Subject: New AC servo motor, 9 kW, 176 mm flange

We build motors and drives for machine makers, and need a 9 kW AC servo motor with an absolute encoder for machine tools and presses. We plan 6,000 a year on our own lines. It is a middle-priced product: cost counts, but not before running life.

It must give 28.6 N m continuously at 3000 rpm and 85.8 N m at peak, and reach 5000 rpm. Our 400 V class amplifier supplies 21 A, and 67 A at peak. Customers index quickly, so keep rotor inertia below 70 kg cm². The rating must hold without a fan in 40 °C air, on an aluminium plate 650 x 650 x 35 mm.

The customer's machine fixes the front: a 176 mm square flange, four M12 on a 200 mm circle, a 150 h7 pilot 4 mm high, and a plain 35 mm shaft standing out 79 mm. Belts load the shaft tip with up to 2450 N sideways, and thrust reaches 980 N. We want 20,000 hours from the bearings.

There is room for 340 mm behind the flange and 180 mm above the shaft's axis. At the sides and below, the motor must not stand out past the flange. Two people lift it into place, so 40 kg is the limit.

Coolant is everywhere: IP67, except where the shaft comes out, and there it may meet gearbox oil. Position must resolve to 22 bits and survive a power cut; the amplifier has a backup battery for this. Our cables end in MIL-DTL-5015 plugs: shell 24 with four pins for power, shell 18 with ten pins for the encoder, which talks over RS-485.

Two limits in our shop: the shaft lathes take 300 mm, and our boring bars reach 150 mm deep.

---

## What the flange and the belt ask for

Power is no separate problem: 28.6 N m at 3000 rpm is 9 kW. The hard demands are torque without a fan, low inertia and the belt load. A 2450 N pull at the tip acts 97.5 mm before the middle of the front bearing. With the bearings 218.5 mm apart, the front one carries 2450 x 316 / 218.5 = 3540 N and the rear one 1090 N.

## A slim rotor

At equal air-gap shear, torque goes with diameter squared times length, and inertia with the fourth power of diameter times length. A 100 mm rotor would be only 113 mm long, but its inertia would be about 86 kg cm². I choose 84 mm over the banding and a core 160 mm long. Core and shaft under the magnets give 38 kg cm², the magnets 17 and the rest about 6, so 61 in all. Shear at the rated torque is 28.6 / (2π x 0.0425² x 0.16) = 16 kPa; whether still air can cool that is to be tested.

Eight rows of four neodymium magnets, 4 mm thick, are bonded to a laminated core. At 5000 rpm they load the 0.5 mm glass-fibre banding with about 23 MPa if the glue does nothing. One millimetre of running clearance remains. The two middle packs stand 7.5° from the end packs, half a cogging period, and one sheet serves both because it can be turned over.

## Winding the teeth in the open

A closed ring of twelve slots has only 3.5 mm openings, and a winding needle needs room that copper could fill. Twelve loose teeth wind well but must be gathered into a true circle. I stamp the teeth as a chain with 0.75 mm hinges at the rim: the stack opens flat for winding and rolls shut again.

Each tooth takes 61 turns of 1.4 mm wire, and four coils in parallel make a phase. At 21 A each wire carries 5.25 A, or 3.4 A/mm². The field alternates at 200 Hz at 3000 rpm, so the stator uses 457 sheets of 0.35 mm M270-35A. The rotor sees a steadier field and has 320 sheets of 0.5 mm M400-50A.

PPSU liners and wedges insulate the slots, and moulded PPS caps carry the end turns. Stamped copper rings in a PPS carrier join the coils in star. Varnish sets the whole winding.

## A frame that grips the core

A cast barrel 190 mm long with 1° of draft would leave 3.3 mm a side to bore away at its deep end. A 6063-T6 extrusion has no draft and gives cooling grooves for nothing. Its four flat arms reach the flange's sides, and the corners between them leave a way for the M12 screws and their key.

The core, 164.3 mm, is shrunk into a 164 mm bore at 170 °C. Cold, the frame is stretched by at most 0.3 / 164, about 126 MPa on average, against some 170 MPa yield. With everything at 110 °C about 0.13 mm of the fit is left. On a rigid core the 6 mm wall would then press with 0.13 / 164 x 69,000 x 6 / 82 = 4 MPa. Even half of that, at a friction of 0.1, holds some 1,200 N m. No key or dowel is needed. The bar reaches 150 mm, so the first 15 mm of the core stand in a relief and 145 mm are gripped.

Shrinking swells the frame, so its two mouths are finished afterwards, on a mandrel in the stator's bore. Four M8 hold each bracket. At peak torque they share 85.8 / 0.0936 = 920 N, which clamping friction carries: at 0.1 it takes 2.3 kN a screw, and an M8 gives over 10 kN.

## Bearings and shaft

The front bearing is a 6308, held both ways. A 6309 has a radius of 50 mm, and the holes of the cover screws begin at 49.2 mm. A picked shim stands 0.06 to 0.11 mm proud, so cover and retainer clamp the outer ring when hot too. The rear 6206 floats against a wave spring, because the aluminium housing grows about 0.2 mm more than the shaft. Both run in steel liners cast into the brackets; a bare aluminium bore would open away from the ring. Both have steel shields and high-temperature grease.

The shaft is C45. Nominal bending under the belt load is 43 MPa at the 35 mm shoulder and 41 MPa in the circlip groove, where the sharp corner may treble it to about 120 MPa. That is below an endurance of roughly 270 MPa, even with a third off for size and surface. The shaft is 358 mm long and the lathe takes 300, so a 100 mm tail is turned apart and shrunk 38 mm deep into the main part. All bearing seats are then ground in one holding. The tail's plug sees only 14 MPa from the rear bearing.

## Keeping coolant out and position in

O-rings close the frame's ends, the bearing cover and the encoder cover. Bonded seals lie under the bearing cover's four screws, flat gaskets under the connector parts, and an FKM oil seal faces the gearbox.

An encoder disc on the motor's own shaft would feel every shift of that shaft. I buy a closed 22-bit unit with its own bearings, tied to the bracket by two leaf springs. It counts turns on the amplifier's battery. A board behind it speaks RS-485.

## Getting the leads out

Three 4 mm² leads run from the phase rings through a window in the rear bracket into a hood on top; the earth has its own screw. A power receptacle pointing straight back would leave 34 mm above the encoder receptacle, too little for a straight plug and its cable. I turn it 55° to the side. The leads are long enough for it to come 45 mm out while the contacts are clicked in.

## Pieces at 6,000 a year

Brackets, covers and hood are A380 die castings, since the volume pays for dies. They have 1 to 2° of draft on most faces, cored thick places and 0.8 mm of stock where they are machined. Sheets, copper rings and the bearing retainer are stamped; bearing liners and balance rings are turned from tube; gaskets are die-cut. Bearings, seals, magnets, encoder, receptacles and screws are bought.

## Putting it together

The wound core drops into the hot frame. The rotor, with bearings, front bracket and cover, goes in from the front on a fixture that resists the magnets. The rear bracket, leads, hood, encoder, board and encoder cover follow. For service, four M4 free the encoder cover, and its wires let it come 100 mm off to reach the plug.

## Check against the brief

- Torque: to be tested. I estimate 30 N m at 21 A and 87 N m at 67 A, hot; the peak margin is thin. A field calculation must settle it before release; if it falls short, the magnets need a stronger grade.
- 5000 rpm: to be tested, with a weakened field; the encoder allows 6000.
- Inertia: met, 61 kg cm² against 70.
- Rating without a fan: to be tested. I estimate 410 W of loss, with the encoder at 100 to 110 °C against its 120, and the nitrile gaskets at 85 to 95 °C against about 100. The gaskets are the weak spot: they must change to FKM before release, and are still nitrile in the model.
- Flange and pilot: met, 176 mm square with four 13.5 mm holes on 200 mm, and 150 h7 by 4 mm. Shaft: met but for the 5 mm next to the flange, which are 40 mm in diameter, so 74 of its 79 mm are usable. Before release, the step to 40 mm must move behind the flange face, with an oil seal that runs on 35 mm.
- Side load and thrust: met for strength, with the 120 MPa above; thrust presses the circlip groove's wall with only 980 / 152 = 6 MPa.
- 20,000 hours: missed if the full 2450 N acts all the time. Basic life is then (41 / 3.54)³ million turns, about 9,000 hours, and about 7,000 with the full thrust as well. It reaches 20,000 with up to about 1850 N and no thrust. A larger bearing would need a larger cover. Before release, the front bearing must give way to one rated for at least 61 kN. With the full thrust a larger ball bearing counts about 0.56 x 3540 + 2 x 980 = 3940 N, and 20,000 hours are 3600 million turns, which takes 3.94 x 3600^(1/3) = 60.4 kN. The model has neither this change nor the one to the shaft and its oil seal yet: it still shows the 6308 and the 40 mm step in front of the flange face. The rear 6206 gets (19.5 / 1.09)³ million turns, about 32,000 hours. How long the grease lasts near 100 °C must still be worked out for both.
- Room: met, 303.5 of 340 mm behind the flange and 160.8 of 180 mm above the axis. The motor stays within the flange's sides, but the mated power plug reaches past one of them. Whether it may is an open question to the buyer; if not, the hood must point it elsewhere.
- Mass: met, 36 kg allowed for against 40; the pieces add up to about 32.
- IP67: to be tested.
- Position: met by the 22-bit encoder, with turns counted on the battery.
- Plugs and RS-485: met by a 24-22P with four pins, an 18-1P with ten, and the encoder board.
- Lathe and boring bar: met, with a 296 mm main shaft and a core seat that ends 150 mm deep.
- Price: not costed.

design.py (build123d, millimetres) builds the pieces and their assembly, and ends with product, the parts list, where each made piece names the folder of its shop programs. Its other words: bodies: what moves as one, the first standing still; joins: how the copies of a body hold; joints: a tree, each at 0 in the pose drawn; flexible: thin and springy; cables: drawn only; order: each copy with the way it comes from, and how far; show: about six seconds of the product at work; stands: false if it is held, hung or bolted down; mounted: what a wall, door or bench holds; in_place: wound, tied or threaded where it sits; carries: the load of its use; yearly: how many are made in a year; spec: the ratings, loads, sizes and flows of such a product; drives: what moves each axis; tools: tool points with their payload; tolerances: datums, sizes and fits that matter, by piece. Part 1 of 2:

FILE: design.py
"""AC servo motor, 9 kW at 3000 rpm, 400 V class, 176 mm flange, with an absolute encoder."""

import math
from functools import cache

from build123d import *


# A piece on the motor's axis has that axis as its z, and its y points up. Sizes named ..._AT run from the flange face to the rear.

# ---- outline
FLANGE = 176
HALF = FLANGE / 2
CORNER_CLIP = 18
FLANGE_T = 18
BOLT_CIRCLE, BOLT_HOLE = 200, 13.5  # mounts with four M12
PILOT_D, PILOT_H = 150, 4  # h7, centres the motor in the machine
ARM = 58  # half the width of the frame's four flat arms
RELIEF_R, NECK_RELIEF_R = 14, 9  # in the frame, and just behind the flange
EDGE_R, EAR_EDGE, FRAME_EDGE = 1.5, 0.6, 1  # on the long edges, behind the flange's ears, and the chamfer round the frame's front end
FRAME_AT, REAR_AT, ENCODER_AT, END_AT = 25, 215, 253, 303.5
FRAME_L, REAR_L, CAP_L = REAR_AT - FRAME_AT, ENCODER_AT - REAR_AT, END_AT - ENCODER_AT
CHANNEL = (30, 41)  # side channels, from the middle
GROOVE_W, GROOVE_FIRST, GROOVE_PITCH, GROOVES = 4.5, 13, 8.5, 4  # underside like the top

# ---- castings
DRAFT, POCKET_DRAFT, CORE_DRAFT = 1, 1.5, 2
STOCK = 0.8  # on faces that are machined
RIB_T = 3.5
SKIN, POCKET_FLOOR = 2.7, 3.8  # wall and floor of the pockets that core out the brackets' thick places
EAR_SEAT, EAR_PIN_D = 23, 5  # each ear is solid round its M12: 8.8 preload bears on a washer with 140 MPa
LEAD_IN = 0.5

# ---- frame joints
TIE = (81, 47)  # one of four M8 at each end, a quarter turn apart
TIE_D, TIE_HOLE = 8, 9
TIE_FRONT_L, TIE_REAR_L, TIE_THREAD, TIE_DRILLED = 30, 55, 21, 25
NOTCH_W, NOTCH_DEEP = 17.5, 12
WASHER_D, WASHER_BORE, WASHER_T = 12.7, 8.1, 2  # DIN 7980
FRAME_BORE = 164
SHOULDER_BORE, REAR_MOUTH, MOUTH_DEEP = 161, 168, 4.5  # the core's stop in front, and the wider mouth that takes the rear spigot
RELIEF_BORE, SEAT_L = 165, 150  # the core's seat is one pass from the rear, as deep as the boring bar reaches; before it the frame is relieved
SPIGOT_PLAY, SPIGOT_BORE, SPIGOT_H = 0.01, 160.4, 4  # h6 in H7
SPIGOT_D, REAR_SPIGOT_D = FRAME_BORE - SPIGOT_PLAY, REAR_MOUTH - SPIGOT_PLAY
CORD, GLAND_W, GLAND_DEEP = 1.5, 2, 1.15  # O-rings lie at the root of each spigot
TIE_BOSS = 14.5

# ---- front bearing and its cover
FRONT_BEARING = (40, 90, 23)  # 6308, the largest between the cover's screws: 20,000 h at 3000 rpm with 1850 N on the tip, 9,000 h with the full 2450 N
FRONT_BEARING_AT, FRONT_LINER_D, HUB_WALL = 7, 95, 5  # a steel liner is cast into each hub
SHIM_BORE, SHIM_T, SHIM_PRESS = 70, 0.3, 0.08  # the shim is picked to stand 0.06 to 0.11 out of the hub, so the retainer springs and holds the ring, hot too
HUB_AT, HUB_END = FRONT_BEARING_AT - SHIM_T + SHIM_PRESS, FRONT_BEARING_AT + FRONT_BEARING[2]
COVER_D, COVER_AT, COVER_PLAY = 122, -3.5, 0.03
COVER_T, COVER_REGISTER = HUB_AT - COVER_AT, 6
COVER_CIRCLE, COVER_SCREW_D, COVER_SCREW_L, COVER_HOLE = 105, 6, 35, 6.6
COVER_NOTCH_W, COVER_NOTCH_DEEP = 12.5, 7
FACE_RING, BONDED_SEAL = 116, (10, 6.7, 1)  # an O-ring behind the cover's rim, and a seal under each screw's head
POCKET_R, POCKET_RIB, POCKET_DEEP = (36, 55), 5.5, 7
SEAL = (40, 62, 7)  # DIN 3760
SEAL_DEEP, SEAL_LIP_D = 8, 56  # shoulder behind the oil seal
RING_CLEAR_D, RING_CLEAR = 78, 0.8  # cover and retainer touch the outer ring only
RETAINER_D, RETAINER_T, RETAINER_EAR = 96, 6, 6.5
KEEPER_D, KEEPER_L, KEEPER_SINK, KEEPER_AT, KEEPER_EAR = 4, 20, 7.5, 15.5, 4.5  # two screws under the cover keep the retainer in place when the cover is off
CLIP_GROOVE_D, CLIP_GROOVE_W, CLIP_T = 37.5, 1.85, 1.75  # DIN 471 for a 40 shaft

# ---- rear bearing
REAR_BEARING = (30, 62, 16)  # 6206
REAR_BEARING_AT = 229
REAR_SEAT, REAR_LINER_D = REAR_BEARING[1] + 0.01, 69  # the outer ring floats in the liner, where an O-ring keeps it from creeping
CREEP_GROOVE_DEEP = 1.2
WAVE_ROOM, WAVE_W, WAVE_T, WAVES, WAVE_PRESS = 2.5, 5, 0.5, 4, 0.2
REAR_HUB_Z = REAR_BEARING_AT - 2 - REAR_AT
REAR_FLOOR_Z = REAR_BEARING_AT + REAR_BEARING[2] + WAVE_ROOM - REAR_AT
REAR_WALL = 4.5
REAR_BORE = 28  # a gap seal round the shaft's neck

# ---- stator
STATOR_LAM_T, STACK, STACK_AT = 0.35, 160, 50  # thin, low-loss sheet keeps the encoder and the gaskets cool at the rated 200 Hz
STATOR_LAMINATIONS, STACK_END = round(STACK / STATOR_LAM_T), STACK_AT + STACK
STATOR_LAM_PITCH = STACK / STATOR_LAMINATIONS
SLOTS = 12
SLOT_ANGLE = 360 / SLOTS
STATOR_D, STATOR_BORE = FRAME_BORE + 0.3, 86  # shrunk into the frame at 170 C; 0.1 of the fit is left with the frame at 110 C
HINGE_WEB, HINGE_SLOT, YOKE_CUT = 0.75, (1, 3), 0.01  # the twelve teeth hang together by thin hinges at the rim; the cuts between them are shut
TOOTH_W, TOOTH_TIP, TOOTH_ROOT, SLOT_OPENING = 15, 45, 72.5, 3.5
SLOT_FLOOR, HINGE_R = TOOTH_ROOT / math.cos(math.radians(SLOT_ANGLE / 2)), STATOR_D / 2 - HINGE_WEB - HINGE_SLOT[0] / 2
PEG_R, PEG_HOLE, PEG_D, PEG_H = 75.5, 2.6, 2.4, 3
LINER_T, LINER_R, LINER_OVER, LINER_GAP = 0.5, 0.3, 3.5, 0.35  # the liners lap the end caps: 4 of creepage from wire to iron
WEDGE_T, WEDGE_ARM, WEDGE_OVER = 0.5, 2, 9  # it shuts the slot, and its web parts the two phases; the arm ends this far from the tooth
WIRE, ENAMEL, WIRE_PITCH = 1.4, 0.04, 1.5  # round magnet wire, grade 2, drawn over its enamel
LAYER_ENDS = [16, 0, 15, 0, 7, 0]  # rows, from the yoke, at which the five layers turn back: 61 turns
COIL_OVER, COIL_FLAT = LINER_OVER, 11  # the bends begin where the liner ends, and the wire crosses the end cap straight
END_CAP_WALL, END_CAP_LIP, END_CAP_INNER_H, END_CAP_OUTER_H = 1.8, 2.5, 10, 17
END_CAP_PIN_R, END_CAP_PIN_D = TOOTH_ROOT + 1.2, 1.8
CARRIER_AT, CARRIER_T, CARRIER_D, CARRIER_BORE = STACK_END + END_CAP_OUTER_H, 2, 155, 86
CARRIER_WALL_R, CARRIER_WALL_H, CARRIER_HOLE = (53, 54.8), 5, 2.4
BUS_T, BUS_GAP, BUS_TAB_W = 1.5, 0.5, 6
FORK_D, FORK_W, FORK_OVER = 1.5, 1.3, 2  # each wire end is pushed in through the neck of a fork, and hot-crimped there
STAR_R, PHASE_R, INSULATOR_R = (46, 52), (57, 64), (55, 67)  # the insulators stand out, for 3.5 of creepage
BUS_AT = CARRIER_AT + CARRIER_T
LEAD_END = BUS_AT + 3 * BUS_T + 2 * BUS_GAP + 1.5
LUG_ANGLE, LUG_STEP, LUG_R, LUG_W = 86, 7, 70, 5  # where the leads of U, V and W are soldered on
COMB_R, COMB_POST, COMB_H = 76.3, (2, 5.8), 10  # the leads are pressed between four posts and set in varnish, so no pull reaches the solder

# ---- rotor
LAM_T = 0.5
LAMINATIONS = round(STACK / LAM_T)
POLES, MAGNETS_IN_ROW = 8, 4
ROTOR_D, ROTOR_BORE = 75, 45
MAGNET_T, MAGNET_ARC, MAGNET_GLUE = 4, 40, 0.03
MAGNET_L = STACK / MAGNETS_IN_ROW
ROTOR_RIB_W, ROTOR_RIB_H = 2.9, 1.2
SKEW = 180 / math.lcm(SLOTS, POLES)  # half a cogging period between the middle packs and the end packs, which are turned over
TURNED_OVER = (True, False, False, True)
SLEEVE_T = 0.5
MAGNET_D = ROTOR_D + 2 * MAGNET_T
KEY_W, KEY_DEEP = 6.35, 2.5
BALANCE_T, BALANCE_PRESS = 6, 0.09  # aluminium on steel: 0.04 is left at 120 C

# ---- shaft
SHAFT_D, SHAFT_OUT = 35, 79  # +0.010 / 0, plain, for a friction coupling
SHOULDER_AT, CLIP_AT = -PILOT_H - 1, FRONT_BEARING_AT - CLIP_GROOVE_W  # a pulley on the shoulder runs clear of the pilot
CENTRE_D, CENTRE_DEEP = 6, 5.2  # 60 degree centre hole
TRACK_D = SEAL[0] - 0.04
FRONT_JOURNAL, REAR_JOURNAL = FRONT_BEARING[0] + 0.01, REAR_BEARING[0] + 0.01  # k5
COLLAR_D, CORE_SEAT, ABUTMENT_D, NECK_D, STUB_D = 52, ROTOR_BORE + 0.04, 38, REAR_BORE - 1, 10
COLLAR_END, CORE_SEAT_END, NECK_END, SHAFT_END = STACK_AT - BALANCE_T, STACK_END + BALANCE_T + 1, 254, 279
JOURNAL_END, STUB_SEAT = REAR_BEARING_AT + REAR_BEARING[2] + 1, STUB_D - 0.01
STUB_FLAT, STUB_FLAT_L = 0.5, 6
TAIL_BORE, TAIL_L, TAIL_PRESS = 25, 38, 0.04  # the lathe takes 300 mm, so the tail is turned apart and shrunk in; then the whole shaft is ground as one
VENT_D, VENT_AT = 2, CORE_SEAT_END - TAIL_L - 1.5  # lets the air out from under the tail

# ---- power connector
PAD_TOP, PAD_SPAN = 98, (-ARM, 24)
PAD_MIDDLE, PAD_W = sum(PAD_SPAN) / 2, PAD_SPAN[1] - PAD_SPAN[0]
FOOT_T, FOOT_SCREWS = 7, (27, 73)
WINDOW, TROUGH, WINDOW_W = (-27, 15.8), (-50, -35), 28  # the leads' way through the pad, and a blind trough beside it
LEAD_D, SIGNAL_D, SENSOR_D, LEAD_BEND = 3.6, 1.1, 0.8, 3.2  # 4 mm2 and two signal wires, fluoropolymer, 180 C; bends in diameters
EARTH_X, LUG_T = -31, 0.8
LOCK_WASHER = (8, 4.3, 0.6)  # DIN 6798 A, pressed flat; it bites through paint
GASKET_T, GASKET_GAP = 1, 0.8  # free and squeezed
HOUSING_L, HOUSING_W, HOUSING_H, HOUSING_WALL = 60, 46, 62, 3
HOUSING_TURN = -55  # the receptacle points to the rear and to the side
HOUSING_SHIFT = (-3, 2)  # from the middle of its foot
HOUSING_KNEE, HOUSING_SLOPE, SKIRT = 28, 14, 7
CHAMBER_W, SCREW_POST, GASKET_WINDOW = 28, 13, (26, 54)
SOCKET_Z, SOCKET_SEAT = 37.5, 25
SOCKET_HOLE, SOCKET_SLOT = 36.5, (28, 39)
POWER_SHELL = dict(flange=44.5, holes=34.9, hole=3.7, thick=3.2, thread=38.1, out=29, back=34.9, pins=4, pin=3.6)  # MIL-DTL-5015 shell 24, 1 1/2-18, with a long barrel
SHELL_BACK, CUP_L = 7, 5  # behind a receptacle's flange
SHELL_NOSE, SHELL_WASHER = 4, (5.6, 3.1, 1)  # the barrel's plain end; DIN 7980 under the power receptacle's screws
M4_HOLE, BLIND_THREAD, BLIND_DRILLED = 4.5, 9.4, 10.6  # blind M3 and M4 in the castings

# ---- encoder
CAP_D, CAP_WALL, CAP_EDGE_R = 116, 3, 3
REGISTER_D, REGISTER_H = 109, 4.5
CAP_FLANGE_D, CAP_FLANGE_T, CAP_CIRCLE, CAP_EAR = 122, 5, 134, 6
BOSS_W, BOSS_TOP, BOSS_Z, BOSS_HOLE = 36, 60, 30, 26.5
SIGNAL_SHELL = dict(flange=34.9, holes=27, hole=3.2, thick=3.2, thread=28.6, out=19, back=25.4, pins=10, pin=1.6)  # MIL-DTL-5015 shell 18, 1 1/8-18
M3_HOLE, BOSS_THREAD, BOSS_DRILLED = 3.4, 5, 5.9
ENCODER_D, ENCODER_BODY, ENCODER_HUB_D = 38, (256, 273), 15  # a closed unit with bearings of its own, which rides on the stub
CLAMP_D, CLAMP_L = 20, 5.5  # its hub's collar
TETHER_CIRCLE, TETHER_W, TETHER_T = 46, 7, 0.3  # its leaf springs: stiff against turning, soft along and across the axis
BASE_D, BASE_BORE, BASE_T, BASE_CIRCLE = 102, 55, 2.5, 84
POST_CIRCLE, POST_D, POST_HOLE, POST_ANGLES = 66, 6.5, 2.4, (0, 130, 235)
BOARD_AT, BOARD_D, BOARD_T, BOARD_HOLE = 282, 76, 1.6, 3.2
HEADER_W, HEADER_H, HEADER_PITCH, PLUG_AT, PLUG_H = 4, 5.6, 2, 1.5, 6  # Harwin Datamate L-Tek
LINE_WAYS, LINE_Y, SENSOR_WAYS, SENSOR_Y = 6, 16, 7, -26  # the plugs to the receptacle and to the encoder


# ---------------------------------------------------------------- helpers

def slope(degrees):
    return math.tan(math.radians(degrees))


def polar(r, degrees):
    return r * math.cos(math.radians(degrees)), r * math.sin(math.radians(degrees))


def turned(point, degrees):
    v = Vector(point).rotate(Axis.Z, degrees)
    return v.X, v.Y


def ring_of(point, count):
    return [turned(point, 360 * k / count) for k in range(count)]


def square_of(a, b):
    return [(a / 2, b / 2), (-a / 2, b / 2), (-a / 2, -b / 2), (a / 2, -b / 2)]


def outline(points, plane=Plane.XY):
    """A face through the points; a third number rounds that corner."""
    with BuildSketch(plane) as sketch:
        Polygon(*[p[:2] for p in points], align=None)
        for p in points:
            if len(p) > 2:
                fillet(sketch.vertices().sort_by_distance((*p[:2], 0))[0], p[2])
    face = sketch.sketch.face()
    return face if face.normal_at().dot(plane.z_dir) > 0 else -face


def section(points):
    """Half a section through the axis, as (radius, z)."""
    return outline(points, Plane.XZ)


def annulus(outer, inner, z=0):
    with BuildSketch(Plane.XY.offset(z)) as sketch:
        Circle(outer / 2)
        Circle(inner / 2, mode=Mode.SUBTRACT)
    return sketch.sketch


def tube(outer, inner, length):
    with BuildPart() as part:
        extrude(annulus(outer, inner), length)
    return part.part


def rod(d, length):
    with BuildPart() as part:
        with BuildSketch():
            Circle(d / 2)
        extrude(amount=length)
    return part.part


def blind_hole(d, thread, drilled, core):
    """A tapped hole from z = 0 downward: thread at its major diameter, then the tap drill and its point."""
    with BuildPart() as hole:
        point = drilled + core / 2 * slope(20)
        revolve(section([(0, 0), (d / 2, 0), (d / 2, -thread), (core / 2, -thread), (core / 2, -drilled), (0, -point)]), Axis.Z)
    return hole.part


TIES = ring_of(TIE, 4)
BOLTS = ring_of(polar(BOLT_CIRCLE / 2, 45), 4)
COVER_SCREWS = ring_of(polar(COVER_CIRCLE / 2, 45), 4)
KEEPER_SCREWS = ring_of((0, COVER_CIRCLE / 2), 2)
TETHER_SCREWS = ring_of((TETHER_CIRCLE / 2, 0), 2)
CAP_SCREWS = ring_of(polar(CAP_CIRCLE / 2, 45), 4)
BASE_SCREWS = ring_of(polar(BASE_CIRCLE / 2, 90), 3)
POSTS = [polar(POST_CIRCLE / 2, a) for a in POST_ANGLES]
PAD_SCREWS = [(PAD_MIDDLE + b, REAR_L / 2 + a) for a, b in square_of(*FOOT_SCREWS)]  # x and z on the rear bracket
EARTH = (EARTH_X, REAR_L / 2)


def cross_points():
    """The frame's outline: four flat arms, and between them a relief for each mounting screw."""
    quarter = [(HALF, ARM, EDGE_R), (ARM, ARM, RELIEF_R), (ARM, HALF, EDGE_R)]
    return [(*turned(p[:2], 90 * k), p[2]) for k in range(4) for p in quarter]


def pocket_outline(shape, keep, radius):
    """What is left of a shape beside the round bosses in keep, with its corners rounded."""
    with BuildSketch() as sketch:
        add(shape)
        for centre, d in keep:
            with Locations(centre):
                Circle(d / 2, mode=Mode.SUBTRACT)
    return Face(sketch.faces().sort_by(SortBy.AREA)[-1].outer_wire().offset_2d(-radius).offset_2d(radius))


def arm_pocket(start, end, keep, radius):
    """In the arm that points along +x, between two heights."""
    x = HALF - SKIN
    return pocket_outline(outline([(ARM, start), (x, start), (x, end), (ARM, end)]), keep, radius)


def core(face, top, floor, degrees=0, draft=POCKET_DRAFT):
    """The die steel that forms a pocket."""
    face = face if face.normal_at().Z * (floor - top) > 0 else -face
    return Solid.extrude_taper(Pos(0, 0, top) * face.rotate(Axis.Z, degrees), (0, 0, floor - top), draft)


def pin(place, d, top, floor, draft=POCKET_DRAFT):
    return core(Face(Wire.make_circle(d / 2, Plane((*place, 0)))), top, floor, draft=draft)


def rib(points, degrees):
    """A radial rib with draft, from its side view (radius, z)."""
    low, high = min(p[1] for p in points), max(p[1] for p in points)
    wide = RIB_T / 2 + (high - low) * slope(DRAFT)
    root, tip = (low, high) if points[0][1] == low else (high, low)
    with BuildPart() as part:
        extrude(section(points), wide + 1, both=True)
        extrude(outline([(-wide, root), (wide, root), (RIB_T / 2, tip), (-RIB_T / 2, tip)], Plane.YZ), HALF, mode=Mode.INTERSECT)
    return part.part.rotate(Axis.Z, degrees)


# ---------------------------------------------------------------- housing

def notch_outline(centre, width):
    """A U round a screw head, open toward +x."""
    x, y = centre
    return outline([(x - width / 2, y - width / 2, width / 2 - 0.01), (x + 20, y - width / 2), (x + 20, y + width / 2), (x - width / 2, y + width / 2, width / 2 - 0.01)])


def front_notches():
    return [core(notch_outline(TIE, NOTCH_W + 0.6), -STOCK, NOTCH_DEEP, 90 * k, 2 * POCKET_DRAFT) for k in range(4)]


def front_pockets():
    """Three pockets in the back of each of the flange's arms"""
    ring, side = ((0, 0), FRAME_BORE + 2 * GLAND_W + 1), ARM - SKIN
    return [arm_pocket(-side, -5, [ring], 1.6), arm_pocket(5, TIE[1] - NOTCH_W / 2 - 1.9, [ring], 1.6),
            arm_pocket(TIE[1] - 2, side, [ring, (TIE, NOTCH_W + 3.8)], 1.6)]


def ear_pockets():
    """Only the three corners of an ear are cored, from behind"""
    bolt, side, rim = polar(BOLT_CIRCLE / 2, 45), ARM + 0.4, HALF - SKIN - 0.3
    corner = [(side, bolt[1]), (bolt[0] - SKIN, bolt[1]), (bolt[0] - SKIN, rim), (side, rim)]
    return [*[pocket_outline(outline([p[::way] for p in corner]), [(bolt, EAR_SEAT)], 1.5) for way in (1, -1)],
            Face(Wire.make_circle(EAR_PIN_D / 2, Plane((*polar((BOLT_CIRCLE - EAR_SEAT) / 2, 45), 0))))]


def keeper_sinks():
    return [pin(place, KEEPER_SINK + 0.5, HUB_AT - STOCK, KEEPER_AT) for place in KEEPER_SCREWS]


def front_liner_profile():
    r, outer, c = FRONT_BEARING[1] / 2, FRONT_LINER_D / 2, LEAD_IN
    return [(r + c, HUB_AT), (outer, HUB_AT), (outer, HUB_END), (r + c, HUB_END), (r, HUB_END - c), (r, HUB_AT + c)]


def make_front_liner():
    """Knurled outside, where the casting shrinks on to it."""
    with BuildPart() as part:
        revolve(section(front_liner_profile()), Axis.Z)
    return part.part


@cache
def front_bracket_casting():
    r_hub, r_cover, r_in, r_pilot = FRONT_LINER_D / 2, COVER_D / 2, SPIGOT_BORE / 2, PILOT_D / 2
    face, back, rim, floor = -STOCK, FRAME_AT + STOCK, FRAME_AT + SPIGOT_H + STOCK, HUB_AT + 4.2
    with BuildPart() as part:
        quarter = [(HALF, HALF - CORNER_CLIP), (HALF - CORNER_CLIP, HALF)]
        extrude(outline([(*turned(p, 90 * k), 1) for k in range(4) for p in quarter], Plane.XY.offset(face)), back - face, taper=DRAFT)
        for k in range(4):
            corner = [(ARM, ARM, NECK_RELIEF_R), (FLANGE, ARM), (FLANGE, FLANGE), (ARM, FLANGE)]
            relief = outline([(*turned(p[:2], 90 * k), *p[2:]) for p in corner], Plane.XY.offset(FLANGE_T))
            extrude(relief, FRAME_AT, taper=-DRAFT, mode=Mode.SUBTRACT)
        fillet([e for e in part.edges().filter_by_position(Axis.Z, FLANGE_T - 0.01, FLANGE_T + 0.01) if min(abs(e.center().X), abs(e.center().Y)) > HALF - CORNER_CLIP], EAR_EDGE)
        # pilot and spigot
        revolve(section([(0, -PILOT_H - STOCK), (r_pilot + 0.6, -PILOT_H - STOCK), (r_pilot + 0.8, face), (0, face)]), Axis.Z)
        revolve(section([(0, back), (SPIGOT_D / 2 + 0.7, back), (SPIGOT_D / 2 + 0.5, rim), (0, rim)]), Axis.Z)
        # dished inside, with ribs and the bearing hub
        revolve(section([(0, rim), (0, floor), (r_cover + 3.5, floor, 2), (r_cover + 4, 2, 1.5), (r_pilot - 4, 2, 3), (r_in - 0.6, POCKET_FLOOR, 1), (r_in, rim)]),
                Axis.Z, mode=Mode.SUBTRACT)
        revolve(section([(0, floor), (r_hub + HUB_WALL + 0.7, floor), (r_hub + HUB_WALL, HUB_END + STOCK), (0, HUB_END + STOCK)]), Axis.Z)
        add([pin(place, 14, floor, HUB_END + STOCK) for place in COVER_SCREWS] + [pin(place, 13, floor, HUB_END + STOCK) for place in KEEPER_SCREWS])
        add([rib([(r_hub + 2, 1), (r_in + 1, 1), (r_in + 1, FLANGE_T), (r_hub + 2, FRAME_AT)], 22.5 + 45 * k) for k in range(8)])
        # cored: the cover's seat, the liner's room, notches for the frame screws' heads, screw holes, pockets
        revolve(section([(0, -PILOT_H - STOCK), (r_cover - 0.4, -PILOT_H - STOCK), (r_cover - 0.8, HUB_AT - STOCK), (r_hub, HUB_AT - STOCK),
                         (r_hub, HUB_END + STOCK), (0, HUB_END + STOCK)]), Axis.Z, mode=Mode.SUBTRACT)
        add(front_notches() + keeper_sinks(), mode=Mode.SUBTRACT)
        add([pin(place, BOLT_HOLE - 0.4, FLANGE_T, face) for place in BOLTS], mode=Mode.SUBTRACT)
        add([core(shape, FLANGE_T + 1, POCKET_FLOOR, 90 * k, CORE_DRAFT) for shape in ear_pockets() for k in range(4)], mode=Mode.SUBTRACT)
        add([pin(place, TIE_HOLE + 0.9, back, NOTCH_DEEP) for place in TIES], mode=Mode.SUBTRACT)
        add([pin(place, COVER_HOLE - 0.4, HUB_END + STOCK, HUB_AT - STOCK) for place in COVER_SCREWS], mode=Mode.SUBTRACT)
        add([pin(place, M4_HOLE - 0.4, HUB_END + STOCK, KEEPER_AT) for place in KEEPER_SCREWS], mode=Mode.SUBTRACT)
        add([core(shape, back, POCKET_FLOOR, 90 * k, DRAFT) for shape in front_pockets() for k in range(4)], mode=Mode.SUBTRACT)
    return part.part


def make_front_bracket():
    """Its rim is painted with the frame; flange face and pilot stay bright."""
    r_cover, r_pilot, r_spigot, c = COVER_D / 2, PILOT_D / 2, SPIGOT_D / 2, LEAD_IN
    rim = FRAME_AT + SPIGOT_H
    with BuildPart() as part:
        add(front_bracket_casting())
        revolve(section([(r_cover + c, -PILOT_H), (r_pilot - c, -PILOT_H), (r_pilot, c - PILOT_H), (r_pilot, 0, 0.4), (FLANGE, 0), (FLANGE, FRAME_AT),
                         (r_spigot, FRAME_AT, 0.4), (r_spigot, rim - c), (r_spigot - c, rim), (r_cover + 6, rim), (r_cover + 6, HUB_END), (0, HUB_END),
                         (0, HUB_AT), (r_cover, HUB_AT, 0.4), (r_cover, c - PILOT_H)]), Axis.Z, mode=Mode.INTERSECT)
        for places, d in ((BOLTS, BOLT_HOLE), (COVER_SCREWS, COVER_HOLE), (KEEPER_SCREWS, M4_HOLE)):
            with Locations(*places):
                Hole(d / 2)
    return part.part


def cover_sector(inner, outer, keep=()):
    """A twelfth of the bearing cover, about +x, less the ribs beside it."""
    with BuildSketch() as sector:
        Polygon((0, 0), polar(COVER_D, -15), polar(COVER_D, 15), align=None)
        offset(amount=-POCKET_RIB / 2)
        Circle(outer, mode=Mode.INTERSECT)
    return pocket_outline(sector.sketch, [((0, 0), 2 * inner), *keep], 1.8)


@cache
def bearing_cover_casting():
    r, r_seal, back, screw = COVER_D / 2, SEAL[1] / 2, COVER_T + STOCK, (COVER_CIRCLE / 2, 0)
    with BuildPart() as part:
        revolve(section([(r_seal - 0.4, 0), (r + 0.5, 0), (r + 0.8, back), (SEAL_LIP_D / 2 - 0.8, back), (SEAL_LIP_D / 2 - 0.6, SEAL_DEEP - 0.6),
                         (r_seal - 0.8, SEAL_DEEP - 0.6)]), Axis.Z)
        # twelve sectors: eight pockets, and four notches for the screws
        add([core(cover_sector(*POCKET_R), 0, POCKET_DEEP, a + 90 * k, 3 * CORE_DRAFT) for k in range(4) for a in (-15, 15)], mode=Mode.SUBTRACT)
        add([core(notch_outline(screw, COVER_NOTCH_W), 0, COVER_NOTCH_DEEP, 45 + 90 * k, 2 * CORE_DRAFT) for k in range(4)], mode=Mode.SUBTRACT)
        # the screws' sectors are cored from behind
        behind = cover_sector(r_seal + 3, FACE_RING / 2 - 2.5, [(screw, COVER_NOTCH_W - 1)])
        add([core(behind, back, COVER_NOTCH_DEEP + 1.5, 45 + 90 * k, 3 * CORE_DRAFT) for k in range(4)], mode=Mode.SUBTRACT)
    return part.part


def make_bearing_cover():
    r, r_seal, r_lip, c = COVER_D / 2 - COVER_PLAY, SEAL[1] / 2, SEAL_LIP_D / 2, LEAD_IN
    with BuildPart() as part:
        add(bearing_cover_casting())
        revolve(section([(r_seal + 1, 0), (r - c, 0), (r, c), (r, COVER_REGISTER), (r - 0.7, COVER_REGISTER + 0.7),
                         (r - 0.7, COVER_T - GLAND_DEEP), (FACE_RING / 2, COVER_T - GLAND_DEEP, 0.4), (FACE_RING / 2, COVER_T), (RING_CLEAR_D / 2, COVER_T),
                         (RING_CLEAR_D / 2 - 2 * RING_CLEAR, COVER_T - RING_CLEAR), (r_lip, COVER_T - RING_CLEAR), (r_lip, SEAL_DEEP),
                         (r_seal, SEAL_DEEP, 0.4), (r_seal, 1)]), Axis.Z, mode=Mode.INTERSECT)
        with Locations(*COVER_SCREWS):
            Hole(COVER_HOLE / 2)
    return part.part


@cache
def frame_profile():
    """The extruded section: the channels and grooves go down to a round tube."""
    with BuildSketch() as cuts:
        middles = [way * (GROOVE_FIRST + k * GROOVE_PITCH) for k in range(GROOVES) for way in (1, -1)]
        with Locations(*[(x, 0) for x in middles]):
            Rectangle(GROOVE_W, FLANGE + 2)
        with Locations((0, sum(CHANNEL) / 2), (0, -sum(CHANNEL) / 2)):
            Rectangle(FLANGE + 2, CHANNEL[1] - CHANNEL[0])
        Circle(HALF, mode=Mode.SUBTRACT)
    with BuildSketch() as profile:
        add(outline(cross_points()))
        add(cuts.sketch, mode=Mode.SUBTRACT)
        fillet([v for v in profile.vertices() if min(abs(abs(v.Y) - y) for y in CHANNEL) < 0.01 and abs(v.X) > ARM], 1)
    return profile.sketch.face()


def frame_mouth(d):
    """Radius and depth: the O-ring's gland, a lead-in, and the seat of a spigot."""
    r, g, c = d / 2, GLAND_DEEP, 0.3
    return [(r + GLAND_W, 0), (r + GLAND_W, g), (r + c, g), (r, g + c), (r, MOUTH_DEEP)]


def make_frame():
    """Its two mouths are finished true to the stator's bore after the core is shrunk in."""
    r, stop, relief, shoulder = FRAME_BORE / 2, SHOULDER_BORE / 2, RELIEF_BORE / 2, STACK_AT - FRAME_AT
    with BuildPart() as part:
        extrude(outline(cross_points()), FRAME_L)
        chamfer(part.faces().sort_by(Axis.Z)[0].edges(), FRAME_EDGE)
        extrude(frame_profile(), FRAME_L, dir=(0, 0, 1), mode=Mode.INTERSECT)
        rear = [(x, FRAME_L - z) for x, z in (*frame_mouth(REAR_MOUTH), (r + LEAD_IN, MOUTH_DEEP), (r, MOUTH_DEEP + 2 * LEAD_IN), (r, SEAT_L), (relief, SEAT_L))]
        revolve(section([(0, 0), *frame_mouth(FRAME_BORE), (stop, MOUTH_DEEP), (stop, shoulder), (relief, shoulder), *rear[::-1], (0, FRAME_L)]), Axis.Z, mode=Mode.SUBTRACT)
        with Locations(*[Pos(x, y, FRAME_L) for x, y in TIES], *[Pos(x, y) * Rot(180, 0, 0) for x, y in TIES]):
            add(blind_hole(TIE_D, TIE_THREAD, TIE_DRILLED, 6.8), mode=Mode.SUBTRACT)
    return part.part


def on_pad(x, z, y=PAD_TOP):
    """On top of the rear bracket or the encoder cover: local z points up."""
    return Location(Plane((x, y, z), x_dir=(1, 0, 0), z_dir=(0, 1, 0)))


def pad_core(span, deep):
    with BuildPart() as part:
        with BuildSketch(Plane(on_pad(sum(span) / 2, REAR_L / 2, PAD_TOP + 2))):
            RectangleRounded(span[1] - span[0], WINDOW_W, 2)
        extrude(amount=-deep - 2, taper=POCKET_DRAFT)
    return part.part


@cache
def pad_cores():
    """The leads' window, and the trough; the earth screw's bar stands between them."""
    return pad_core(WINDOW, 26), pad_core(TROUGH, 9.5)


def rear_pockets():
    """Two in the back of each arm; under the pad they stop short of the window"""
    ring, side = ((0, 0), SPIGOT_BORE + 2 * SKIN - 1.4), ARM - 0.5 - SKIN
    for k, (free, tied) in enumerate(((14, 14), (WINDOW[1] + SKIN, SKIN - WINDOW[0]), (14, 14), (14, 14))):
        yield arm_pocket(-side, -free, [ring], 1.8), 90 * k
        yield arm_pocket(tied, side, [ring, (TIE, TIE_BOSS)], 1.8), 90 * k


CREEP_Z = REAR_BEARING_AT + REAR_BEARING[2] / 2 - REAR_AT


def rear_liner_profile():
    r, outer, c = REAR_SEAT / 2, REAR_LINER_D / 2, LEAD_IN
    return [(r + c, REAR_HUB_Z), (outer, REAR_HUB_Z), (outer, REAR_FLOOR_Z), (r, REAR_FLOOR_Z), (r, REAR_HUB_Z + 2 * c)]


def make_rear_liner():
    """Knurled outside, where the casting shrinks on to it."""
    with BuildPart() as part:
        revolve(section(rear_liner_profile()), Axis.Z)
        extrude(annulus(REAR_SEAT + 2 * CREEP_GROOVE_DEEP, REAR_BORE, CREEP_Z), GLAND_W / 2, both=True, mode=Mode.SUBTRACT)
    return part.part


@cache
def rear_bracket_body():
    r_hub, r_in, r_reg = REAR_LINER_D / 2, SPIGOT_BORE / 2, REGISTER_D / 2
    face, back, rim, floor = -STOCK, REAR_L + STOCK, -SPIGOT_H - STOCK, REAR_L - REAR_WALL
    points = cross_points()
    points[3:4] = [(PAD_SPAN[1], HALF, EDGE_R), (PAD_SPAN[1], PAD_TOP + 1.1), (PAD_SPAN[0], PAD_TOP + 1.1)]
    with BuildPart() as part:
        extrude(outline(points, Plane.XY.offset(face)), back - face, taper=DRAFT)
        # spigot, and the register of the encoder cover
        revolve(section([(0, rim), (REAR_SPIGOT_D / 2 + 0.5, rim), (REAR_SPIGOT_D / 2 + 0.7, face), (0, face)]), Axis.Z)
        revolve(section([(r_reg - 3.5, back), (r_reg + 0.8, back), (r_reg + 0.6, REAR_L + REGISTER_H), (r_reg - 3.2, REAR_L + REGISTER_H)]), Axis.Z)
        # hollow inside, with the bearing hub, ribs and screw bosses
        revolve(section([(r_in, rim), (r_in - 0.8, floor, 1.5), (r_hub + HUB_WALL, floor, 1.5), (r_hub + HUB_WALL - 0.7, REAR_HUB_Z - STOCK),
                         (r_hub, REAR_HUB_Z - STOCK), (r_hub, REAR_FLOOR_Z), (REAR_SEAT / 2 - 0.05, REAR_FLOOR_Z), (REAR_SEAT / 2 - 0.1, REAR_FLOOR_Z - STOCK),
                         (REAR_BORE / 2 - 0.5, REAR_FLOOR_Z - STOCK), (REAR_BORE / 2 - 0.8, back), (0, back), (0, rim)]),
                Axis.Z, mode=Mode.SUBTRACT)
        add([rib([(r_hub + 2, floor + 1), (r_in, floor + 1), (r_in, floor - 5), (r_hub + 2, floor - 9)], a + 90 * k) for k in range(4) for a in (-20, 20)])
        add([pin(place, 8.6, floor, floor - 9) for place in CAP_SCREWS] + [pin(place, 7, floor, floor - 9) for place in BASE_SCREWS])
        add([core(shape, back, POCKET_FLOOR, degrees, DRAFT) for shape, degrees in rear_pockets()], mode=Mode.SUBTRACT)
        add([pin(place, TIE_HOLE - 0.4, back, face, DRAFT) for place in TIES], mode=Mode.SUBTRACT)
    return part.part


@cache
def rear_bracket_casting():
    with BuildPart() as part:
        add(rear_bracket_body())
        add(pad_cores(), mode=Mode.SUBTRACT)
    return part.part


def make_rear_bracket():
    r_hub, r_spigot, r_reg, r_bore, c = REAR_LINER_D / 2, REAR_SPIGOT_D / 2, REGISTER_D / 2 - COVER_PLAY, REAR_BORE / 2, LEAD_IN
    top = REAR_L + REGISTER_H
    with BuildPart() as part:
        add(rear_bracket_casting())
        revolve(section([(REAR_SEAT / 2, REAR_HUB_Z), (r_hub + 10, REAR_HUB_Z), (r_hub + 10, -SPIGOT_H), (r_spigot - c, -SPIGOT_H), (r_spigot, c - SPIGOT_H),
                         (r_spigot, 0, 0.4), (FLANGE, 0), (FLANGE, REAR_L), (r_reg, REAR_L, 0.4), (r_reg, top - c), (r_reg - c, top), (r_reg - 3, top),
                         (r_reg - 3, REAR_L, 0.4), (r_bore + c, REAR_L), (r_bore, REAR_L - c), (r_bore, REAR_FLOOR_Z), (REAR_SEAT / 2, REAR_FLOOR_Z, 0.4)]),
                Axis.Z, mode=Mode.INTERSECT)
        split(bisect_by=Plane(on_pad(0, 0)), keep=Keep.BOTTOM)
        with Locations(*TIES):
            Hole(TIE_HOLE / 2)
        with Locations(*TETHER_SCREWS):
            Hole(3 / 2)
        with Locations(*[Pos(x, y, REAR_L) for x, y in CAP_SCREWS], *[on_pad(x, z) for x, z in (*PAD_SCREWS, EARTH)]):
            add(blind_hole(4, BLIND_THREAD, BLIND_DRILLED, 3.3), mode=Mode.SUBTRACT)
        with Locations(*[Pos(x, y, REAR_L) for x, y in BASE_SCREWS]):
            add(blind_hole(3, BLIND_THREAD, BLIND_DRILLED, 2.5), mode=Mode.SUBTRACT)
    return part.part


# The connector housing's x runs along the receptacle; FOOT lays its foot square to the motor.
FOOT = Rot(0, 0, -HOUSING_TURN) * Pos(-HOUSING_SHIFT[0], -HOUSING_SHIFT[1])
FOOT_HOLES = [tuple((FOOT * Pos(p)).position)[:2] for p in square_of(*FOOT_SCREWS)]
SKIRT_X = REAR_L / 2 + 1.2
SOCKET = Location(Plane((HOUSING_L / 2, 0, SOCKET_Z), x_dir=(0, 1, 0), z_dir=(1, 0, 0)))


@cache
def housing_body(wall):
    """The hood: upright at the receptacle, sloping behind; with a wall, the room inside it."""
    x, y, low, top = HOUSING_L / 2, HOUSING_W / 2 - wall, -STOCK, HOUSING_H - wall
    draft = CORE_DRAFT if wall else DRAFT
    front = x - 5 if wall else x + 1.5
    lean = (top - low) * slope(draft)
    with BuildPart() as part:
        side = [(wall - x, low), (front, low), (front - lean, top), (HOUSING_SLOPE - x + 0.7 * wall, top, 12 - wall),
                (wall - x + HOUSING_KNEE * slope(draft), HOUSING_KNEE - 0.2 * wall, 12 - wall)]
        extrude(outline(side, Plane.XZ), y, both=True)
        extrude(outline([(-y, low), (y, low), (y - lean, top + 0.01), (lean - y, top + 0.01)], Plane.YZ), HOUSING_L, both=True, mode=Mode.INTERSECT)
        sides = part.faces().sort_by(Axis.Y)
        fillet([e for f in (sides[0], sides[-1]) for e in f.edges() if e.center().Z > 1 and e.center().X < x - 10], 4.5 - wall)
    return part.part


def overhang(side, inset, beyond, *radius):
    """The corner of the hood that stands out over the foot's front (side -1) or rear (side 1), beyond that distance from its middle."""
    x, y = side * (HOUSING_L / 2 - inset[0]), side * (HOUSING_W / 2 - inset[1])
    cos, sin = polar(1, -HOUSING_TURN)
    reach = side * beyond - HOUSING_SHIFT[0] - x * cos - y * sin
    return outline([(x, y, *radius), (x + reach / cos, y, *radius), (x, y + reach / sin, *radius)])


@cache
def housing_chamber():
    """The sealed room over the foot; a post stands in its corner for two of the receptacle's screws."""
    x, y = HOUSING_L / 2 - SCREW_POST, SCREW_POST - HOUSING_W / 2
    with BuildPart() as part:
        extrude(outline(square_of(CHAMBER_W, 2 * PAD_W), Plane(FOOT).offset(-STOCK)), HOUSING_H, taper=CORE_DRAFT)
        add(housing_body(HOUSING_WALL), mode=Mode.INTERSECT)
        add(core(outline([(x, y, 3), (x, -PAD_W), (PAD_W, -PAD_W), (PAD_W, y)]), -STOCK, HOUSING_H, draft=-CORE_DRAFT), mode=Mode.SUBTRACT)
    return part.part


@cache
def socket_core():
    """The slide that forms the receptacle's opening, as far as the chamber."""
    with BuildPart() as part:
        with BuildSketch(Plane(SOCKET).offset(2)):
            Circle(SOCKET_HOLE / 2)
        extrude(amount=-SHELL_BACK - 2, taper=1.5 * CORE_DRAFT)
        with BuildSketch(Plane(SOCKET).offset(2)):
            RectangleRounded(*SOCKET_SLOT, 2.5)
        extrude(amount=-HOUSING_L / 2, taper=DRAFT)
        add(housing_chamber(), mode=Mode.SUBTRACT)
    return part.solids().sort_by(Axis.X)[-1]


@cache
def connector_housing_casting():
    with BuildPart() as part:
        add(housing_body(0))
        extrude(outline([(*p, 2) for p in square_of(REAR_L, PAD_W)], Plane(FOOT).offset(-STOCK)), FOOT_T + STOCK, taper=CORE_DRAFT)
        # the sealed chamber, and blind pockets under the two overhangs
        add(housing_chamber(), mode=Mode.SUBTRACT)
        front = core(overhang(-1, (HOUSING_WALL + 0.1,) * 2, CHAMBER_W / 2 + 2.5, 2.5), -STOCK, HOUSING_H)
        add(front & housing_body(HOUSING_WALL), mode=Mode.SUBTRACT)
        add(core(overhang(1, (4, HOUSING_WALL), CHAMBER_W / 2 + 3, 2), -STOCK, 15, draft=1.5 * CORE_DRAFT), mode=Mode.SUBTRACT)
        add(socket_core(), mode=Mode.SUBTRACT)
        add(pin((HOUSING_L / 2 - 6, 6.5 - HOUSING_W / 2), 7.5, -STOCK, 15, 1.5 * CORE_DRAFT), mode=Mode.SUBTRACT)
        # a skirt hangs before the pad, down toward the frame
        add(core(overhang(-1, (0, 0), SKIRT_X), -STOCK, -SKIRT, draft=1.5 * CORE_DRAFT))
        add(core(overhang(-1, (HOUSING_WALL,) * 2, SKIRT_X - 1), -STOCK, -SKIRT, draft=-1.5 * CORE_DRAFT), mode=Mode.SUBTRACT)
    return part.part


def make_connector_housing():
    with BuildPart() as part:
        add(connector_housing_casting())
        extrude(outline([(0.5 - SKIRT_X, -PAD_W), (PAD_W, -PAD_W), (PAD_W, PAD_W), (0.5 - SKIRT_X, PAD_W)], Plane(FOOT)), -2, mode=Mode.SUBTRACT)
        with BuildSketch(Plane(SOCKET)):
            Rectangle(PAD_W, 2 * SOCKET_SEAT)
        extrude(amount=3, mode=Mode.SUBTRACT)
        with Locations(*[SOCKET * Pos(p) for p in square_of(*[POWER_SHELL["holes"]] * 2)]):
            add(blind_hole(3, BLIND_THREAD, BLIND_DRILLED, 2.5), mode=Mode.SUBTRACT)
        with BuildSketch():
            with Locations(*FOOT_HOLES):
                Circle(M4_HOLE / 2)
        extrude(amount=FOOT_T, mode=Mode.SUBTRACT)
    return part.part


@cache
def encoder_cover_casting():
    r, low = CAP_D / 2, -STOCK
    lean = CAP_L * slope(DRAFT)
    with BuildPart() as part:
        revolve(section([(0, low), (r + lean, low), (r, CAP_L, CAP_EDGE_R), (0, CAP_L)]), Axis.Z)
        with BuildSketch(Plane.XY.offset(low)) as flange:
            Circle(CAP_FLANGE_D / 2)
            with PolarLocations(CAP_CIRCLE / 2 - CAP_EAR, 4, 45):
                SlotCenterToCenter(2 * CAP_EAR, 2 * CAP_EAR)
            fillet([v for v in flange.vertices() if abs(math.hypot(v.X, v.Y) - CAP_FLANGE_D / 2) < 0.01 and abs(v.Y) > 1], 3)
        extrude(amount=CAP_FLANGE_T - low, taper=CORE_DRAFT)
        w, top = BOSS_W / 2 + lean, BOSS_TOP + lean + 0.4
        extrude(outline([(-w, r - 12), (w, r - 12), (w, top, 2), (-w, top, 2)], Plane.XY.offset(low)), CAP_L - low, taper=DRAFT)
        inside = REGISTER_D / 2 - 0.5
        revolve(section([(0, low), (inside, low), (inside - lean, CAP_L - CAP_WALL, 2), (0, CAP_L - CAP_WALL)]), Axis.Z, mode=Mode.SUBTRACT)
    return part.part


def make_encoder_cover():
    r, g = REGISTER_D / 2, GLAND_DEEP
    with BuildPart() as part:
        add(encoder_cover_casting())
        revolve(section([(0, -2), (HALF, -2), (HALF, 0), (r + GLAND_W, 0), (r + GLAND_W, g), (r + 0.3, g), (r, g + 0.3), (r, REGISTER_H + 1),
                         (r - 1, REGISTER_H + 2), (0, REGISTER_H + 2)]), Axis.Z, mode=Mode.SUBTRACT)
        with BuildSketch(Plane(on_pad(0, CAP_L / 2, BOSS_TOP))):
            Rectangle(BOSS_W + 6, CAP_L + 6)
        extrude(amount=3, mode=Mode.SUBTRACT)
        with BuildSketch(Plane(on_pad(0, BOSS_Z, BOSS_TOP))):
            Circle(BOSS_HOLE / 2)
        extrude(amount=-15, mode=Mode.SUBTRACT)
        with Locations(*[on_pad(x, BOSS_Z + z, BOSS_TOP) for x, z in square_of(*[SIGNAL_SHELL["holes"]] * 2)]):
            add(blind_hole(3, BOSS_THREAD, BOSS_DRILLED, 2.5), mode=Mode.SUBTRACT)
        with Locations(*CAP_SCREWS):
            Hole(M4_HOLE / 2)
    return part.part


def retainer_outline():
    with BuildSketch() as sketch:
        Circle(RETAINER_D / 2)
        with PolarLocations(COVER_CIRCLE / 2 - RETAINER_EAR / 2, 4, 45):
            SlotCenterToCenter(RETAINER_EAR, 2 * RETAINER_EAR)
        with PolarLocations(COVER_CIRCLE / 2 - RETAINER_EAR / 2, 2, 90):
            SlotCenterToCenter(RETAINER_EAR, 2 * KEEPER_EAR)
        fillet([v for v in sketch.vertices() if abs(math.hypot(v.X, v.Y) - RETAINER_D / 2) < 0.01 and abs(v.Y) > 1], 4)
    return sketch.sketch.face()


def make_bearing_retainer():
    with BuildPart() as part:
        extrude(retainer_outline(), RETAINER_T, dir=(0, 0, 1))
        Hole(RING_CLEAR_D / 2)
        for places, d in ((COVER_SCREWS, COVER_SCREW_D), (KEEPER_SCREWS, KEEPER_D)):
            with Locations(*places):
                Hole(d / 2)
    return part.part


def make_pad_gasket():
    with BuildPart() as part:
        with BuildSketch():
            RectangleRounded(REAR_L, PAD_W, 2)
            RectangleRounded(*GASKET_WINDOW, 4, mode=Mode.SUBTRACT)
            with Locations(*square_of(*FOOT_SCREWS)):
                Circle(M4_HOLE / 2, mode=Mode.SUBTRACT)
        extrude(amount=GASKET_T)
    return part.part


def shell_gasket(shell):
    with BuildPart() as part:
        with BuildSketch():
            RectangleRounded(shell["flange"], shell["flange"], 4)
            Circle(shell["back"] / 2 + 1, mode=Mode.SUBTRACT)
            with Locations(*square_of(shell["holes"], shell["holes"])):
                Circle(shell["hole"] / 2, mode=Mode.SUBTRACT)
        extrude(amount=GASKET_T)
    return part.part


def make_power_gasket():
    return shell_gasket(POWER_SHELL)


def make_encoder_gasket():
    return shell_gasket(SIGNAL_SHELL)


# ---------------------------------------------------------------- stator

def slot_outline():
    """The punch of one slot, which lies along +x, with the opening between two tooth tips."""
    half = SLOT_ANGLE / 2
    cos, sin = polar(1, half)
    mouth = (TOOTH_TIP - SLOT_OPENING / 2 * sin) / cos
    tip, root = turned((TOOTH_TIP, TOOTH_W / 2), -half), turned((TOOTH_ROOT, TOOTH_W / 2), -half)
    wall = [(STATOR_BORE / 2 - 2, -SLOT_OPENING / 2), (mouth, -SLOT_OPENING / 2), tip, root]
    return [*wall, (SLOT_FLOOR, 0), *[(x, -y) for x, y in reversed(wall)]]


def make_stator_lamination():
    """A chain of twelve teeth. The stack is opened out flat, wound tooth by tooth, rolled shut, and held so by the frame."""
    with BuildPart() as part:
        with BuildSketch():
            add(annulus(STATOR_D, STATOR_BORE))
            with PolarLocations(0, SLOTS, SLOT_ANGLE / 2):
                add(outline(slot_outline()), mode=Mode.SUBTRACT)
            with PolarLocations(PEG_R, SLOTS):
                Circle(PEG_HOLE / 2, mode=Mode.SUBTRACT)
            # behind each slot a cut runs through the yoke to a hinge; between the chain's two ends the hinge is punched away
            with PolarLocations(HINGE_R, SLOTS, SLOT_ANGLE / 2):
                SlotOverall(HINGE_SLOT[1], HINGE_SLOT[0], rotation=90, mode=Mode.SUBTRACT)
                Rectangle(HINGE_R - TOOTH_ROOT, YOKE_CUT, align=(Align.MAX, Align.CENTER), mode=Mode.SUBTRACT)
            with PolarLocations(STATOR_D / 2, 1, SLOT_ANGLE / 2):
                Rectangle(2 * HINGE_WEB + HINGE_SLOT[0], HINGE_SLOT[0], mode=Mode.SUBTRACT)
        extrude(amount=STATOR_LAM_T)
    return part.part


def liner_points(inset):
    """Beside a tooth that lies along +x: from the middle of the slot's opening, round the tooth, to the middle of the slot's floor."""
    side, tip, root, rise = TOOTH_W / 2 + inset, TOOTH_TIP + inset, TOOTH_ROOT - inset, slope(SLOT_ANGLE / 2)
    return [(tip, TOOTH_TIP * rise - LINER_GAP), (tip, side), (root, side), (root, (TOOTH_ROOT - LINER_T) * rise - LINER_GAP)]


def make_slot_liner():
    outer, inner = liner_points(0), liner_points(LINER_T)
    bent = lambda points, r: [points[0], *[(*p, r) for p in points[1:-1]], points[-1]]
    with BuildPart() as part:
        extrude(outline(bent(outer, LINER_R + LINER_T) + bent(inner, LINER_R)[::-1]), STACK + 2 * LINER_OVER)
    return part.part


def make_slot_wedge():
    """A T in a slot that lies along +x: its arms lie on the lips of two liners, and its web stands between the two coils."""
    half, lip, web = SLOT_ANGLE / 2, TOOTH_TIP + LINER_T, WEDGE_T / 2
    cos, sin = polar(1, half)
    arm = [turned((x, TOOTH_W / 2 + WEDGE_ARM), -half) for x in (lip, lip + WEDGE_T)]
    side = [*arm, ((lip + WEDGE_T - web * sin) / cos, -web), (SLOT_FLOOR - web, -web)]
    with BuildPart() as part:
        extrude(outline([(lip / cos, 0), *side, *[(x, -y) for x, y in reversed(side)]]), STACK + 2 * WEDGE_OVER)
    return part.part


def wire_place(layer, row):
    """Where a wire lies beside its tooth: along the tooth, and across."""
    first = WIRE / 2 + LINER_T + 0.05
    return TOOTH_ROOT - first - row * WIRE_PITCH, TOOTH_W / 2 + first + layer * WIRE_PITCH

def coil_runs():
    """The straight runs through the slots, in winding order. The wire steps a row at the rear, and a layer at the front."""
    runs = [(0, LAYER_ENDS[0], 1), (0, LAYER_ENDS[0], -1)]
    for layer, (first, last) in enumerate(zip(LAYER_ENDS, LAYER_ENDS[1:])):
        step = 1 if last > first else -1
        runs[-1] = (layer, first, -1)
        runs += [(layer, row, side) for row in range(first + step, last + step, step) for side in (1, -1)]
    return [(wire_place(layer, row)[0], side * wire_place(layer, row)[1]) for layer, row, side in runs]


COIL_START, COIL_FINISH = coil_runs()[0], coil_runs()[-1]


def wire_end(x, y, z):
    with BuildSketch(Plane((x, y, z))) as sketch:
        Circle(WIRE / 2 + ENAMEL)
    return sketch.sketch.face()


def bend_radius(run, next_run):
    return min(abs(run[1]), abs(next_run[1])) - COIL_FLAT / 2


def end_turn_path(run, next_run, z, way):
    """Out of one slot, across the end cap, and into the next."""
    r, start, end = bend_radius(run, next_run), Vector(*run, z), Vector(*next_run, z)
    out, across = Vector(0, 0, way), (end - start).normalized()
    with BuildLine() as path:
        TangentArc(start, start + r * (out + across), tangent=out)
        Line(start + r * (out + across), end + r * (out - across))
        TangentArc(end + r * (out - across), end, tangent=across)
    return path.wire()


def make_coil():
    runs, lead = coil_runs(), LEAD_END - STACK_AT
    front, rear = -COIL_OVER, STACK + COIL_OVER
    with BuildPart() as part:
        wire = [extrude(wire_end(*run, front), (lead if run in (COIL_START, COIL_FINISH) else rear) - front, mode=Mode.PRIVATE) for run in runs]
        for k, (run, next_run) in enumerate(zip(runs, runs[1:])):
            z, way = (rear, 1) if k % 2 else (front, -1)
            wire.append(sweep(wire_end(*run, z), end_turn_path(run, next_run, z, way), mode=Mode.PRIVATE))
        add(wire[0].fuse(*wire[1:], glue=True, tol=1e-3), clean=False)
    return part.part


def make_end_cap():
    r, wall, corner = TOOTH_W / 2, END_CAP_WALL, (TOOTH_W - COIL_FLAT) / 2
    top = COIL_OVER + corner + LINER_T
    with BuildPart() as part:
        # the saddle that the wire bends over; the liners lie against its sides
        extrude(outline([(-r, 0), (r, 0), (r - 0.1, top, corner), (0.1 - r, top, corner)], Plane.YZ.offset(TOOTH_TIP - 1)), TOOTH_ROOT - TOOTH_TIP + 2)
        for x0, x1, y, h in ((TOOTH_TIP - wall, TOOTH_TIP, r + END_CAP_LIP, END_CAP_INNER_H), (TOOTH_ROOT, TOOTH_ROOT + 2.4, 17, END_CAP_OUTER_H)):
            extrude(outline([(x0, -y), (x1, -y), (x1, y), (x0, y)]), h, taper=0.7)
        extrude(outline([(TOOTH_ROOT + 1, -3), (PEG_R + 2, -3), (PEG_R + 2, 3), (TOOTH_ROOT + 1, 3)]), wall, taper=DRAFT)
        hollow = [(TOOTH_TIP + 0.3, wall - r), (TOOTH_ROOT - 0.3, wall - r), (TOOTH_ROOT - 0.3, r - wall), (TOOTH_TIP + 0.3, r - wall)]
        extrude(outline([(*p, 1) for p in hollow]), top - wall, taper=CORE_DRAFT, mode=Mode.SUBTRACT)
        # a peg into the core, and a pin for the connection ring
        with Locations((PEG_R, 0, -PEG_H / 2)):
            Cone(PEG_D / 2 - 0.1, PEG_D / 2, PEG_H)
        with Locations((END_CAP_PIN_R, 0, END_CAP_OUTER_H + CARRIER_T / 2 - 0.1)):
            Cone(END_CAP_PIN_D / 2, END_CAP_PIN_D / 2 - 0.1, CARRIER_T - 0.2)
    return part.part


def make_connection_carrier():
    with BuildPart() as part:
        extrude(annulus(CARRIER_D, CARRIER_BORE), CARRIER_T)
        inner, outer, top = *CARRIER_WALL_R, CARRIER_T + CARRIER_WALL_H
        revolve(section([(inner, CARRIER_T), (outer, CARRIER_T), (outer - 0.15, top), (inner + 0.15, top)]), Axis.Z)
        # the comb that grips the three leads
        with BuildSketch(Plane.XY.offset(CARRIER_T)):
            with PolarLocations(COMB_R, 4, LUG_ANGLE - LUG_STEP / 2, 4 * LUG_STEP):
                RectangleRounded(*COMB_POST, 0.6)
        extrude(amount=COMB_H, taper=DRAFT)
        with Locations(*ring_of(COIL_START, SLOTS), *ring_of(COIL_FINISH, SLOTS)):
            Hole(CARRIER_HOLE / 2)
        with PolarLocations(END_CAP_PIN_R, SLOTS):
            Hole(END_CAP_PIN_D / 2 + 0.15)
    return part.part


def forks(wire, count, way):
    """Keyholes for that wire of each coil, open toward the axis (way -1) or away from it (way 1)."""
    with BuildSketch() as sketch:
        with PolarLocations(math.hypot(*wire), count, math.degrees(math.atan2(wire[1], wire[0]))):
            Circle(FORK_D / 2)
            with Locations((way * FORK_OVER, 0)):
                SlotCenterToCenter(2 * FORK_OVER, FORK_W)
    return sketch.sketch


def make_star_ring():
    with BuildPart() as part:
        extrude(annulus(2 * STAR_R[1], 2 * STAR_R[0]), BUS_T)
        extrude(forks(COIL_START, SLOTS, -1), BUS_T, mode=Mode.SUBTRACT)
    return part.part


def phase_ring_outline():
    """A forked tab for every third coil, and three lugs: whichever phase the ring serves, one lies under the leads' window."""
    r, angle = math.hypot(*COIL_FINISH), math.degrees(math.atan2(COIL_FINISH[1], COIL_FINISH[0]))
    with BuildSketch() as sketch:
        Circle(PHASE_R[1])
        with PolarLocations(r + FORK_OVER, SLOTS // 3, angle):
            RectangleRounded(r - PHASE_R[0], BUS_TAB_W, 1, align=(Align.MAX, Align.CENTER))
        for phase in range(3):
            with PolarLocations(LUG_R - 4, 1, LUG_ANGLE + phase * (LUG_STEP - SLOT_ANGLE)):
                SlotCenterToCenter(8, LUG_W)
        fillet([v for v in sketch.vertices() if abs(math.hypot(v.X, v.Y) - PHASE_R[1]) < 0.01 and abs(v.Y) > 1], 1)
    return sketch.sketch.face()


def make_phase_ring():
    with BuildPart() as part:
        extrude(phase_ring_outline(), BUS_T, dir=(0, 0, 1))
        Hole(PHASE_R[0])
        extrude(forks(COIL_FINISH, SLOTS // 3, 1), BUS_T, mode=Mode.SUBTRACT)
    return part.part


def make_ring_insulator():
    with BuildPart() as part:
        extrude(annulus(2 * INSULATOR_R[1], 2 * INSULATOR_R[0]), BUS_GAP)
    return part.part


# ---------------------------------------------------------------- rotor

def shaft_profile():
    """Radius and z from the tip to the rear end; a third number is a fillet."""
    end, track, journal, collar, seat, c = SHAFT_D / 2, TRACK_D / 2, FRONT_JOURNAL / 2, COLLAR_D / 2, CORE_SEAT / 2, LEAD_IN
    return [(end - 1, -SHAFT_OUT), (end, 1 - SHAFT_OUT), (end, SHOULDER_AT, 1), (track - 0.6, SHOULDER_AT), (track, SHOULDER_AT + 1.5), (track, CLIP_AT),
            (journal, FRONT_BEARING_AT), (journal, HUB_END, 1), (collar - c, HUB_END), (collar, HUB_END + c), (collar, COLLAR_END - c), (collar - c, COLLAR_END),
            (seat, COLLAR_END, c), (seat, CORE_SEAT_END - c), (seat - c, CORE_SEAT_END)]


def tail_seat_profile():
    """From the mouth inward: a lead-in, the seat, and the drill's end."""
    r, drill, floor = TAIL_BORE / 2, TAIL_BORE / 2 - 0.5, CORE_SEAT_END - TAIL_L - 3
    return [(r + slope(30), CORE_SEAT_END), (r, CORE_SEAT_END - 1), (r, floor + 2), (drill, floor + 1.5), (drill, floor), (0, floor - drill * slope(20))]


def make_shaft():
    with BuildPart() as part:
        revolve(section([(0, CENTRE_DEEP - SHAFT_OUT), (CENTRE_D / 2, -SHAFT_OUT), *shaft_profile(), *tail_seat_profile()]), Axis.Z)
        extrude(annulus(COLLAR_D, CLIP_GROOVE_D, CLIP_AT), CLIP_GROOVE_W, mode=Mode.SUBTRACT)
        # keyway for the laminations' tabs
        with BuildSketch(Plane(on_pad(0, STACK_AT + STACK / 2 + 4, ROTOR_BORE / 2 - KEY_DEEP))):
            SlotCenterToCenter(STACK + 8, KEY_W, rotation=90)
        extrude(amount=2 * KEY_DEEP, mode=Mode.SUBTRACT)
        with BuildSketch(Plane(on_pad(0, VENT_AT, 0))):
            Circle(VENT_D / 2)
        extrude(amount=ROTOR_BORE / 2, mode=Mode.SUBTRACT)
    return part.part
